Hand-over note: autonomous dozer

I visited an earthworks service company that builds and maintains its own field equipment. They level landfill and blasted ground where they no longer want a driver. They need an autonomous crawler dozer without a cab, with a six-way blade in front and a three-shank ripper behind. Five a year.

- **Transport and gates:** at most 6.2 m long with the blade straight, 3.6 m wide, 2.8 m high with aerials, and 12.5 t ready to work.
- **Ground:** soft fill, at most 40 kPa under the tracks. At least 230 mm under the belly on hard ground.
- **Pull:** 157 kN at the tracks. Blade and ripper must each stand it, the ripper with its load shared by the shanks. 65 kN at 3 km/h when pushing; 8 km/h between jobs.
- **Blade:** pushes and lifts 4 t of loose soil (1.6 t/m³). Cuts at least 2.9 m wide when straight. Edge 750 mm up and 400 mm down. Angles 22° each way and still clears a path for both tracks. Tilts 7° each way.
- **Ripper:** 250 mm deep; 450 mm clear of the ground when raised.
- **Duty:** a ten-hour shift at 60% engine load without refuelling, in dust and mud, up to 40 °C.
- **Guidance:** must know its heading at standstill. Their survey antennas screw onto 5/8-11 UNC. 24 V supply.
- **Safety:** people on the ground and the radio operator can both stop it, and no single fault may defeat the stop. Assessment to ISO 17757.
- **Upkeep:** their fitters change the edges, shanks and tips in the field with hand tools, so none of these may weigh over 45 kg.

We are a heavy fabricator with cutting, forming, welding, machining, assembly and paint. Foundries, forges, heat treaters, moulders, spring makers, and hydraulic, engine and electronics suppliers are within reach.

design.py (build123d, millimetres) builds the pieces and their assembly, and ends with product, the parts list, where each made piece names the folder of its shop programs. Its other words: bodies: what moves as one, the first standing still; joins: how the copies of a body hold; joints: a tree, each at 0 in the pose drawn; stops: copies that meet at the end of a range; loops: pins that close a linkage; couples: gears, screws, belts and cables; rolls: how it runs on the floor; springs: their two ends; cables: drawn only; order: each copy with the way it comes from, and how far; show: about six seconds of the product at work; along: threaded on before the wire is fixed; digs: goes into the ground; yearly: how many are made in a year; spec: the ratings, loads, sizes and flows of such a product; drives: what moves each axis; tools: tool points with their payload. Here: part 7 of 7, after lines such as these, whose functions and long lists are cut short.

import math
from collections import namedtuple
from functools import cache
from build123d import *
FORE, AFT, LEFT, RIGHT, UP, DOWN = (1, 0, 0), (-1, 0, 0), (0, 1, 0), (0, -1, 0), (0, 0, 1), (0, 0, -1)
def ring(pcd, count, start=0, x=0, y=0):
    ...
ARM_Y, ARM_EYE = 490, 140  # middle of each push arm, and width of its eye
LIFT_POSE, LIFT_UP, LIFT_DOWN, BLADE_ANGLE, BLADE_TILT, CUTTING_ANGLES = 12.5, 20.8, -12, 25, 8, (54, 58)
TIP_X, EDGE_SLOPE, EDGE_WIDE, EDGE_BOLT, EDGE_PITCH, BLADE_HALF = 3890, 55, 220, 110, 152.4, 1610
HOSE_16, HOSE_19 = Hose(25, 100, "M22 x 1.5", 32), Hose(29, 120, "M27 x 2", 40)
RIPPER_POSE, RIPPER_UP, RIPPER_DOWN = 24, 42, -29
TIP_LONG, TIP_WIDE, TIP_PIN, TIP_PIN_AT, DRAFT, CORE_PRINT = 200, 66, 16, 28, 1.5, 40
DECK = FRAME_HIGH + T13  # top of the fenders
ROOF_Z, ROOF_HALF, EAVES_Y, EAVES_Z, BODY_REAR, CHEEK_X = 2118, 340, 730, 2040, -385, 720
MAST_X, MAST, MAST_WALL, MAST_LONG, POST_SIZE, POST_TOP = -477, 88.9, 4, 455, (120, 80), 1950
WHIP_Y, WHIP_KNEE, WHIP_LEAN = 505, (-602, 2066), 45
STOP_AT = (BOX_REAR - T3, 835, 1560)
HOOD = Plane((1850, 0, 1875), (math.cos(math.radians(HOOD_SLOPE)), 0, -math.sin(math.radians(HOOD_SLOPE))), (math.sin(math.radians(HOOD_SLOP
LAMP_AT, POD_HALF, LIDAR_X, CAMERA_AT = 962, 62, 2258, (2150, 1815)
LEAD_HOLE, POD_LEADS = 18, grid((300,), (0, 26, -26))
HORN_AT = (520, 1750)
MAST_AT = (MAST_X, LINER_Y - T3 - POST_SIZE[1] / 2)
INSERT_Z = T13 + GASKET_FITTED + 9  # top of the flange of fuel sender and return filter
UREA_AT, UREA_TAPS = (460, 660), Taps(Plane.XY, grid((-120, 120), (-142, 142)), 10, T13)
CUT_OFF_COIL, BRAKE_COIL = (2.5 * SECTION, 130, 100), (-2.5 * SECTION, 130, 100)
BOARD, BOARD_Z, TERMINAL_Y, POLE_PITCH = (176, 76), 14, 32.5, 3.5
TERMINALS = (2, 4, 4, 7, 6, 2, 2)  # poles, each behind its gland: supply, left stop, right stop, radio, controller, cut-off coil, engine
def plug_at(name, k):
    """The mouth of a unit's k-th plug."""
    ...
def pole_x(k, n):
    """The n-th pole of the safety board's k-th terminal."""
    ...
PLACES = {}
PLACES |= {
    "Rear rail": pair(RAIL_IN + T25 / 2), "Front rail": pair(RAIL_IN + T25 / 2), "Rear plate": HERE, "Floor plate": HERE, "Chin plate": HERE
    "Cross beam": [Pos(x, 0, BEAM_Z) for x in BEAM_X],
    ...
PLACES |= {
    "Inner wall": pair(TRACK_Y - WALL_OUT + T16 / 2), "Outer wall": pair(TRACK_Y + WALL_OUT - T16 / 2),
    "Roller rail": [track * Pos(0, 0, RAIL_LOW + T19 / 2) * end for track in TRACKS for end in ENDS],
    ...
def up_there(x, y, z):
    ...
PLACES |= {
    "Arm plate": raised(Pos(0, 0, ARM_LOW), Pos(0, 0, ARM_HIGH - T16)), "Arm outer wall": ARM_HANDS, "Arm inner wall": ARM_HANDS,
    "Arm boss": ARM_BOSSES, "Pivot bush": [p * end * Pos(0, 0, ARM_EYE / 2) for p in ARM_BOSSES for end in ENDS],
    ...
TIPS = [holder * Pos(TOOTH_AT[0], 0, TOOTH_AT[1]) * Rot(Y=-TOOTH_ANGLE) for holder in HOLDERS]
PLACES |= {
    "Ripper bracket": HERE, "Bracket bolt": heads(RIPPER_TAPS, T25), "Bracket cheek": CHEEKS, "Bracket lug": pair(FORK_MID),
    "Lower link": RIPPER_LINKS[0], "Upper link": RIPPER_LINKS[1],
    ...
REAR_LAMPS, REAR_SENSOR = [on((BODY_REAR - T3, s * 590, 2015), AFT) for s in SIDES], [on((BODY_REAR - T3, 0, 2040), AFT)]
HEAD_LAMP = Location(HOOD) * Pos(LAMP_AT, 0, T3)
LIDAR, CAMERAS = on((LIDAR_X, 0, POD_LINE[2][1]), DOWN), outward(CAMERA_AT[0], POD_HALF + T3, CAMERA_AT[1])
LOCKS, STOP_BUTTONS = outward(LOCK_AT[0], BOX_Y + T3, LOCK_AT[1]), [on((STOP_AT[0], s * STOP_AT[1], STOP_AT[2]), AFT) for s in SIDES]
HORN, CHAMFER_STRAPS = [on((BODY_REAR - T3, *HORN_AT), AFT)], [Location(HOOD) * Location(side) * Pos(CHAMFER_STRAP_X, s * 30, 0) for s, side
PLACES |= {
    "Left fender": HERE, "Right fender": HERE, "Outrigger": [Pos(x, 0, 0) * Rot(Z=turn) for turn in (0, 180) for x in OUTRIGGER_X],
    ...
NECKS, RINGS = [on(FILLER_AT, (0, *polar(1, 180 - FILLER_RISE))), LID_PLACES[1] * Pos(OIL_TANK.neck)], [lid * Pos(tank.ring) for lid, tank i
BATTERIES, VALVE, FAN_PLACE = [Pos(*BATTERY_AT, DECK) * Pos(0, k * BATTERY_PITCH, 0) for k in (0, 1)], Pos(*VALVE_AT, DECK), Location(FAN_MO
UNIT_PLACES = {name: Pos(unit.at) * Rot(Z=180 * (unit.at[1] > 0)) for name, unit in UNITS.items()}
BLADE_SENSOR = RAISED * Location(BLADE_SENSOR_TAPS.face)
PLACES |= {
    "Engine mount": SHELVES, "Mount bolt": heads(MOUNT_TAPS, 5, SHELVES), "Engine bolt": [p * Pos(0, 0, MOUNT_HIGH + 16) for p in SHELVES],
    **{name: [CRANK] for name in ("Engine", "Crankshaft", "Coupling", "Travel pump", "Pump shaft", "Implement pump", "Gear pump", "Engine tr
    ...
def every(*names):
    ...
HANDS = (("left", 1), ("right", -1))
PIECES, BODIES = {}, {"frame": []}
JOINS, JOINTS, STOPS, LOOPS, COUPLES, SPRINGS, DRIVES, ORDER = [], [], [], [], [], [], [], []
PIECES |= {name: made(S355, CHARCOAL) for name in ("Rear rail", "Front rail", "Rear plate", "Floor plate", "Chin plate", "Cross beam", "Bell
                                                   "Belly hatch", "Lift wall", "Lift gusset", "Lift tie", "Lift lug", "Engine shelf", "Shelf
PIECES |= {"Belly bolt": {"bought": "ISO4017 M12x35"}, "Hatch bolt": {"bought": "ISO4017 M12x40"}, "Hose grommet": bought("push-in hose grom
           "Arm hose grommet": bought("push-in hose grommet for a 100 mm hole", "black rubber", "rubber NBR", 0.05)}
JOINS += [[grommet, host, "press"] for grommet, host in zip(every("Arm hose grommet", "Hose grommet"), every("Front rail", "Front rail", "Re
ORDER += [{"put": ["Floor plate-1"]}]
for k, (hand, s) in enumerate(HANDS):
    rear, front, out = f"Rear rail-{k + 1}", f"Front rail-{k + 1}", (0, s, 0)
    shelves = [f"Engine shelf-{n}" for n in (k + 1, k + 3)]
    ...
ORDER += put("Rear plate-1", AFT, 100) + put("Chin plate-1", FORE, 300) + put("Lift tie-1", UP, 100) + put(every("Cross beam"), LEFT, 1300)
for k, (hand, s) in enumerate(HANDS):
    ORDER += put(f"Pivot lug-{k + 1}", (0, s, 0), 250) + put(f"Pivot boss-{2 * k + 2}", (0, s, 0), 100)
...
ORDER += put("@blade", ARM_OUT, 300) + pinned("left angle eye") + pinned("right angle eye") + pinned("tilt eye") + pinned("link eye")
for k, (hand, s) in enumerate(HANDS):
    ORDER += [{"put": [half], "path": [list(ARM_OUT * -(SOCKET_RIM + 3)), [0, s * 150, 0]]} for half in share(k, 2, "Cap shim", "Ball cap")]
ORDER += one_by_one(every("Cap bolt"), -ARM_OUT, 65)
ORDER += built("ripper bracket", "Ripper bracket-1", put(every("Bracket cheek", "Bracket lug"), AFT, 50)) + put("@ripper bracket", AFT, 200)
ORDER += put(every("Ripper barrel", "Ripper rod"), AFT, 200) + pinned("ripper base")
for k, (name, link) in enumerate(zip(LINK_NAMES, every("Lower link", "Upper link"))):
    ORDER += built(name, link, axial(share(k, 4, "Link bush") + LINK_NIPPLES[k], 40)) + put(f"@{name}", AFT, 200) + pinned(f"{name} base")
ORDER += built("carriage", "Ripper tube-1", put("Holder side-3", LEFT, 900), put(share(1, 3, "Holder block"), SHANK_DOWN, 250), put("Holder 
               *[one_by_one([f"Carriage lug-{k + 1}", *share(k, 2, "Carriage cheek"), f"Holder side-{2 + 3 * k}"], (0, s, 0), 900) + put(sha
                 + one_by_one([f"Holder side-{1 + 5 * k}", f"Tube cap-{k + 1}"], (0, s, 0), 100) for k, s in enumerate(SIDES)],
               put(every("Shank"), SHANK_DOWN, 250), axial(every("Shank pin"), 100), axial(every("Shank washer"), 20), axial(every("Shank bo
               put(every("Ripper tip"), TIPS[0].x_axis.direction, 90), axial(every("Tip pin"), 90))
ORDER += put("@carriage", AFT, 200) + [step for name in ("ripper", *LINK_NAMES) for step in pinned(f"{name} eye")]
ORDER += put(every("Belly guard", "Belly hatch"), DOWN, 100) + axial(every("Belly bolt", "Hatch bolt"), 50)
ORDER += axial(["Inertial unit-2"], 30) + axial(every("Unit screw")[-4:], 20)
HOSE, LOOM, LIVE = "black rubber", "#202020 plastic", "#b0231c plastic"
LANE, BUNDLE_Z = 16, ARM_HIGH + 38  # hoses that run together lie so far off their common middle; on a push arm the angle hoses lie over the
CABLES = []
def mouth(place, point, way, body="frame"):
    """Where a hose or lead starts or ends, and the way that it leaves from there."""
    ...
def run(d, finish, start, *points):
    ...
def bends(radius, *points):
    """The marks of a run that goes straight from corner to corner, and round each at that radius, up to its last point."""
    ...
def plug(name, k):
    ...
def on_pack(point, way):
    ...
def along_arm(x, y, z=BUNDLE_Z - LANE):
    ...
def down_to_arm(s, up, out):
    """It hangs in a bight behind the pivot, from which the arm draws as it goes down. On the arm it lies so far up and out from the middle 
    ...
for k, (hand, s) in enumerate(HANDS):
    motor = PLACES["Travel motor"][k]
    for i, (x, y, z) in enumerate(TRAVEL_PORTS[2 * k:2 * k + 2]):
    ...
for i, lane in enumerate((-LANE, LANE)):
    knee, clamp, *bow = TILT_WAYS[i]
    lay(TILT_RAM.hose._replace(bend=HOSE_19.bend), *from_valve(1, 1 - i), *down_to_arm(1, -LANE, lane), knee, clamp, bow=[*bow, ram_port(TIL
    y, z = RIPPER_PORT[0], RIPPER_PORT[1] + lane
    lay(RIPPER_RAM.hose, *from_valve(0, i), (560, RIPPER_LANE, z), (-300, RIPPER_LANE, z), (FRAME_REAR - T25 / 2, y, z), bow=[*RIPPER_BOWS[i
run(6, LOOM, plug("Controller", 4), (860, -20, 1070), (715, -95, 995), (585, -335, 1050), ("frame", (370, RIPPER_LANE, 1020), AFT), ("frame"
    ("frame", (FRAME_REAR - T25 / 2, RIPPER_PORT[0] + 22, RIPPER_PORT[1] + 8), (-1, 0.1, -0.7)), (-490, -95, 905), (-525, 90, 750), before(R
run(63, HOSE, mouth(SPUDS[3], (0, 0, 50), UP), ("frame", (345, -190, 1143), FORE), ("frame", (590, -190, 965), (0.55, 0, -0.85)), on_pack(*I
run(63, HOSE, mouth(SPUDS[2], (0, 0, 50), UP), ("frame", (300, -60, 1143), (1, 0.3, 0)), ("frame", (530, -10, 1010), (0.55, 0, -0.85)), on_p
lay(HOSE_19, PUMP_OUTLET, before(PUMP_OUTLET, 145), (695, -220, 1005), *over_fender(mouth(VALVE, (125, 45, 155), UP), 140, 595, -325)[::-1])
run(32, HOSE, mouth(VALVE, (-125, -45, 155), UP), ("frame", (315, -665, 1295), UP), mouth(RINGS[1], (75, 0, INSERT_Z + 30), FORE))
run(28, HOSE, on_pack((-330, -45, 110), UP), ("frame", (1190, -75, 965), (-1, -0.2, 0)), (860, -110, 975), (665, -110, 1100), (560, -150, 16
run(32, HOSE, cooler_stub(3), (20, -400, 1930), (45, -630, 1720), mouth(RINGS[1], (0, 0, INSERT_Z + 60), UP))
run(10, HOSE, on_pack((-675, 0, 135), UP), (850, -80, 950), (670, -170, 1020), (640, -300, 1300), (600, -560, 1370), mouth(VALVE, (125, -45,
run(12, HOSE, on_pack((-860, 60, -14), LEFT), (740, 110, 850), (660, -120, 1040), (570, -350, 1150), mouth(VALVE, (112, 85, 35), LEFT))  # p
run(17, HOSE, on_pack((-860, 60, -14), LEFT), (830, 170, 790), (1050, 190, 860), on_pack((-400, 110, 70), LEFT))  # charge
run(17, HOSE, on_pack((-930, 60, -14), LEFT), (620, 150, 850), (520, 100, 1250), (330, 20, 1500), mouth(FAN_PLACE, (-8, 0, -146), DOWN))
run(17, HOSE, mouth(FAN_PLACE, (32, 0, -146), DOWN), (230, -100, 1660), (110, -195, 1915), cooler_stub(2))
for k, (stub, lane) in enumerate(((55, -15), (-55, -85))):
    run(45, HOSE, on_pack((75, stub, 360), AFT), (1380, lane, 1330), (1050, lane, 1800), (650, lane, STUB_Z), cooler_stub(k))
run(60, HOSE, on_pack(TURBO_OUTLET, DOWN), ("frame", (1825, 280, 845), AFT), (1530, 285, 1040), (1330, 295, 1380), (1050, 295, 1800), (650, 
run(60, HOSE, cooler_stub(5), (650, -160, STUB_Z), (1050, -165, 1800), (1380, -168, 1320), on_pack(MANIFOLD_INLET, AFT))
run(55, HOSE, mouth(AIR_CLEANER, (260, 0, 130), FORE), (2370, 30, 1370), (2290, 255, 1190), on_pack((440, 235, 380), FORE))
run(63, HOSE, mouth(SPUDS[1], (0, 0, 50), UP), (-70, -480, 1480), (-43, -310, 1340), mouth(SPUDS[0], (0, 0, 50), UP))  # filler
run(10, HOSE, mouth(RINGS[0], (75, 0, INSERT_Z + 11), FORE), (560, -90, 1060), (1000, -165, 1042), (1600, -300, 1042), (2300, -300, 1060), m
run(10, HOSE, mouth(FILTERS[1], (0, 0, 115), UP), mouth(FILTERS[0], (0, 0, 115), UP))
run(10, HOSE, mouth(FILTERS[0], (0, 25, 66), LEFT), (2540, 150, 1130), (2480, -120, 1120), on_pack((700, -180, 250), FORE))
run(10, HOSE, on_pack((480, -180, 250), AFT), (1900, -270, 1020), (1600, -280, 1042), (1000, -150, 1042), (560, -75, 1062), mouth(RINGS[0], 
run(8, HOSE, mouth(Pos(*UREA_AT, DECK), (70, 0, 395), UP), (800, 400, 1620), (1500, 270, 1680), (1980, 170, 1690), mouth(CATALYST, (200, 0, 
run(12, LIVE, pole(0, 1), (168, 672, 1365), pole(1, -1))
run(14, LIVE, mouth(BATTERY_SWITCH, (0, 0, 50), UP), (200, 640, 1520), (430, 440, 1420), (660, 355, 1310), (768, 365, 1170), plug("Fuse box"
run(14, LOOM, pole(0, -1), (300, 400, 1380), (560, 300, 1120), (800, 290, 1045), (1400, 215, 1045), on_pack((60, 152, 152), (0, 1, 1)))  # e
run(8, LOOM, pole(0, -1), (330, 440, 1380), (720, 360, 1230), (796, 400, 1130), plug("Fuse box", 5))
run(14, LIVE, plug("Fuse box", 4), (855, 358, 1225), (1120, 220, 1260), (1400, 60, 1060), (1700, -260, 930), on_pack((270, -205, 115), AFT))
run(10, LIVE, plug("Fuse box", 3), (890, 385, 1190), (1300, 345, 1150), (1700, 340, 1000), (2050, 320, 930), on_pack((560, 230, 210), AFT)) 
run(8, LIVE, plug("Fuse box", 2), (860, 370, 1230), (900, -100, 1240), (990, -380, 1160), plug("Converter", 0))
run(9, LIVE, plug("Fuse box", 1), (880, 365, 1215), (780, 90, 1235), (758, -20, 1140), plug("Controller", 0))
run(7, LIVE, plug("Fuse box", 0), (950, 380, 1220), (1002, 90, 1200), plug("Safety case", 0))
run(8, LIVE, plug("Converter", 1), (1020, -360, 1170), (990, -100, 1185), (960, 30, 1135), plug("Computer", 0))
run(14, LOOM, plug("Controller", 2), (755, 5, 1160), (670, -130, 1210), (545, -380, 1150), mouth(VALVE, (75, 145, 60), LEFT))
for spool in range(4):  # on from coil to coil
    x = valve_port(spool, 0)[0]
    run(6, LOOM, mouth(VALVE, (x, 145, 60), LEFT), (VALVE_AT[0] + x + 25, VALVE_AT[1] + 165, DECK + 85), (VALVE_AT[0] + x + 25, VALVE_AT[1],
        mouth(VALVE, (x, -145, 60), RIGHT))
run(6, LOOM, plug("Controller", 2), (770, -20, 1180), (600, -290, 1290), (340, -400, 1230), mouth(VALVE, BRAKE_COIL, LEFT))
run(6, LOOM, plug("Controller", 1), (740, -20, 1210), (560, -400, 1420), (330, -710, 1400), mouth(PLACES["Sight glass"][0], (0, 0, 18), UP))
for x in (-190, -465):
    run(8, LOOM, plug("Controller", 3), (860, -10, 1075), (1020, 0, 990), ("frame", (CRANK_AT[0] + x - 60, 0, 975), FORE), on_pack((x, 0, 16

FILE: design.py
run(10, LOOM, plug("Controller", 3), (870, 0, 1075), (1100, -60, 1045), (1400, -110, 1060), (1700, -110, 1200), on_pack((300, -115, 455), AFT))
run(6, LOOM, plug("Controller", 4), plug("Computer", 1))
run(6, LOOM, plug("Controller", 4), (930, 20, 1190), (1030, 380, 1190), plug("Inertial unit", 0))
run(6, LOOM, plug("Controller", 1), (760, 0, 1150), (500, -30, 1170), mouth(RINGS[0], (0, 0, INSERT_Z + 22), UP))
run(6, LOOM, plug("Controller", 1), (740, -10, 1220), (400, -70, 1440), (90, -130, 1500), mouth(FAN_PLACE, (-40, 0, -80), AFT))
run(6, LOOM, plug("Controller", 1), (740, 20, 1200), (620, 400, 1480), mouth(Pos(*UREA_AT, DECK), (135, 0, 368), FORE))
run(8, LOOM, plug("Controller", 5), (930, -20, 1070), *bends(HOSE_16.bend, (930, -20, 1070), (1110, -310, 975), *down_to_arm(-1, -LANE, LANE), along_arm(2500, -ARM_Y - LANE)),
    along_arm(2850, -445), along_arm(3130, -230, 580), along_arm(3190, -230, 870),
    ("blade", up_there(3440, -260, 990)), mouth(BLADE_SENSOR, plug_at("Inertial unit", 0), LEFT, "blade"))
run(6, LOOM, plug("Controller", 5), (960, -10, 1200), (1400, -20, 1640), (2050, -20, 1690), ("frame", HOOD.from_local_coords((LAMP_AT - 80, 0, -45))), mouth(HEAD_LAMP, (0, 0, 0), DOWN))
# Computer, sensors and aerials
run(6, LOOM, plug("Computer", 2), (980, 50, 1130), plug("GNSS receiver", 2))
run(6, LOOM, plug("Computer", 3), (840, 0, 1190), (790, -380, 1190), plug("Radio", 0))
for k, port in enumerate((mouth(LIDAR, (-40, 0, 20), AFT), *[mouth(camera, (0, 0, 0), DOWN) for camera in CAMERAS])):
    y = POD_LEADS[k][1] / 3
    run(6, LOOM, plug("Computer", 4 + (k > 0)), (880, y, 1230), (1400, y + 5, 1660), (2030, y + 5, 1695), *[("frame", HOOD.from_local_coords((*POD_LEADS[k], z)), HOOD.z_dir) for z in (-8, 10)], port)


def aft_along(s, lane):
    """Up the middle hoop and aft under the shoulder."""
    return (720, s * (360 + lane), 1400), (690, s * (470 + lane), 1900), (300, s * (500 + lane), 2020), (-220, s * (500 + lane), 2020)


run(6, LOOM, plug("Computer", 6), (745, 60, 1230), *aft_along(1, -12)[:3], (-150, 60, 2040), mouth(REAR_SENSOR[0], (0, 0, 0), DOWN))
run(6, LOOM, plug("Controller", 5), (880, 40, 1250), *aft_along(1, 36)[:3], (-150, HORN_AT[0], 1830), mouth(HORN[0], (0, 0, 0), DOWN))
for k, (hand, s) in enumerate(HANDS):
    start = plug("GNSS receiver", k)
    run(6, LOOM, start, (1050, s * 40, 1240), *aft_along(s, 0)[:3], (-200, s * 660, 1870), ("frame", (BODY_REAR - 15, s * MAST_AT[1], POST_TOP - 100), AFT), ("frame", (MAST_X, s * MAST_AT[1], POST_TOP - 20), UP),
        ("frame", (MAST_X + 27, s * MAST_AT[1], POST_TOP + MAST_LONG), UP), mouth(PLACES["GNSS antenna"][k], (27, 0, 18.8), DOWN))
    run(6, LOOM, plug("Radio", 1 + k), (800, -370, 1230), *aft_along(s, 12), ("frame", (BODY_REAR, s * WHIP_Y, WHIP_KNEE[1] - 35), AFT), (-560, s * WHIP_Y, 1995), mouth(PLACES["Whip"][k], (0, 0, -22), DOWN))
    run(6, LOOM, plug("Controller", 5), (880, s * 30, 1250), *aft_along(s, 24), mouth(REAR_LAMPS[k], (0, 0, 0), DOWN))
    run(7, LOOM, plug("Safety case", 1 + k), (1020, s * 30, 1230), (740, s * 320, 1440), (590, s * 365, 1600), (400, s * 600, 1770), (-150, s * 790, 1770), (-450, s * STOP_AT[1], 1610), mouth(STOP_BUTTONS[k], (0, 0, -45), DOWN))
# Stop circuit
run(8, LOOM, plug("Safety case", 3), (1060, -40, 1190), (900, -380, 1180), plug("Radio", 3))
run(8, LOOM, plug("Safety case", 4), (1010, -30, 1135), plug("Controller", 6))
run(7, LOOM, plug("Safety case", 5), (1100, -30, 1210), (720, -310, 1230), (590, -400, 1195), mouth(VALVE, CUT_OFF_COIL, LEFT))
run(7, LOOM, plug("Safety case", 6), (1230, -40, 1125), (1450, -100, 1130), (1700, -130, 1215), on_pack((300, -135, 445), AFT))
for k, poles in enumerate(TERMINALS):  # the cores, from each gland to its terminal
    case, (x, y, z) = UNIT_PLACES["Safety case"], plug_at("Safety case", k)
    for n, (dx, dz) in enumerate(sorted(ring(4.8, poles, 15), reverse=True)):
        run(1.6, LIVE, mouth(case, (x + dx, y, z + dz), RIGHT), mouth(case, (x + dx, y - 24, z + dz), RIGHT), mouth(case, (pole_x(k, n), TERMINAL_Y + 4.2, BOARD_Z + 5.5), LEFT))

product = {
    "name": "Cabless autonomous crawler dozer",
    "yearly": 5,
    "pieces": {name: piece if "bought" in piece else {"folder": name.lower().replace(" ", "_"), **piece} for name, piece in PIECES.items()},
    "bodies": BODIES, "joins": JOINS, "joints": JOINTS, "stops": STOPS, "loops": LOOPS, "couples": COUPLES, "springs": SPRINGS, "drives": DRIVES, "cables": CABLES,
    "tools": [{"on": "Cutting edge-1", "at": list(up_there(TIP_X, 0, 0)), "payload_kg": 4000},  # a blade of 2.6 m3 of loose soil
              {"on": "Ripper tip-2", "at": list((TIPS[1] * Pos(TIP_LONG, 0, -4)).position), "payload_kg": 1500}],
    "rolls": {"along": list(FORE), "wheels": [["left sprocket", "Sprocket-1"], ["right sprocket", "Sprocket-2"]]},
    "digs": every("Cutting edge", *END_BITS, "Ripper tip", "Tip pin", "Shank"),
    "order": ORDER,
    "show": [{"move": {"lift": 0.1 - LIFT_POSE, "crank": 360, "fan": 360}, "seconds": 1},
             {"move": {"roll": 900, "crank": 1080, "fan": 1080}, "seconds": 1.5, "steady": True},
             {"move": {"roll": 1200, "lift": 5, "blade.turn": 22}, "seconds": 1},
             {"move": {"blade.turn": 0, "blade.tilt": -7}, "seconds": 1},
             {"move": {"blade.tilt": 0, "ripper": RIPPER_DOWN - RIPPER_POSE + 4, "roll": 1500}, "seconds": 1},
             {"move": {"roll": 2300}, "seconds": 1, "steady": True}],
    "spec": {"size": [5618, 3220, None], "grams": 11000000, "volts": 24,
             "loads": [*[{"on": edge, "newtons": 78500, "way": list(AFT)} for edge in every("Cutting edge")],  # the full pull of 157 kN, on the blade or shared by the three shanks
                       *[{"on": tip, "newtons": 52300, "way": list(AFT)} for tip in every("Ripper tip")]]},
}
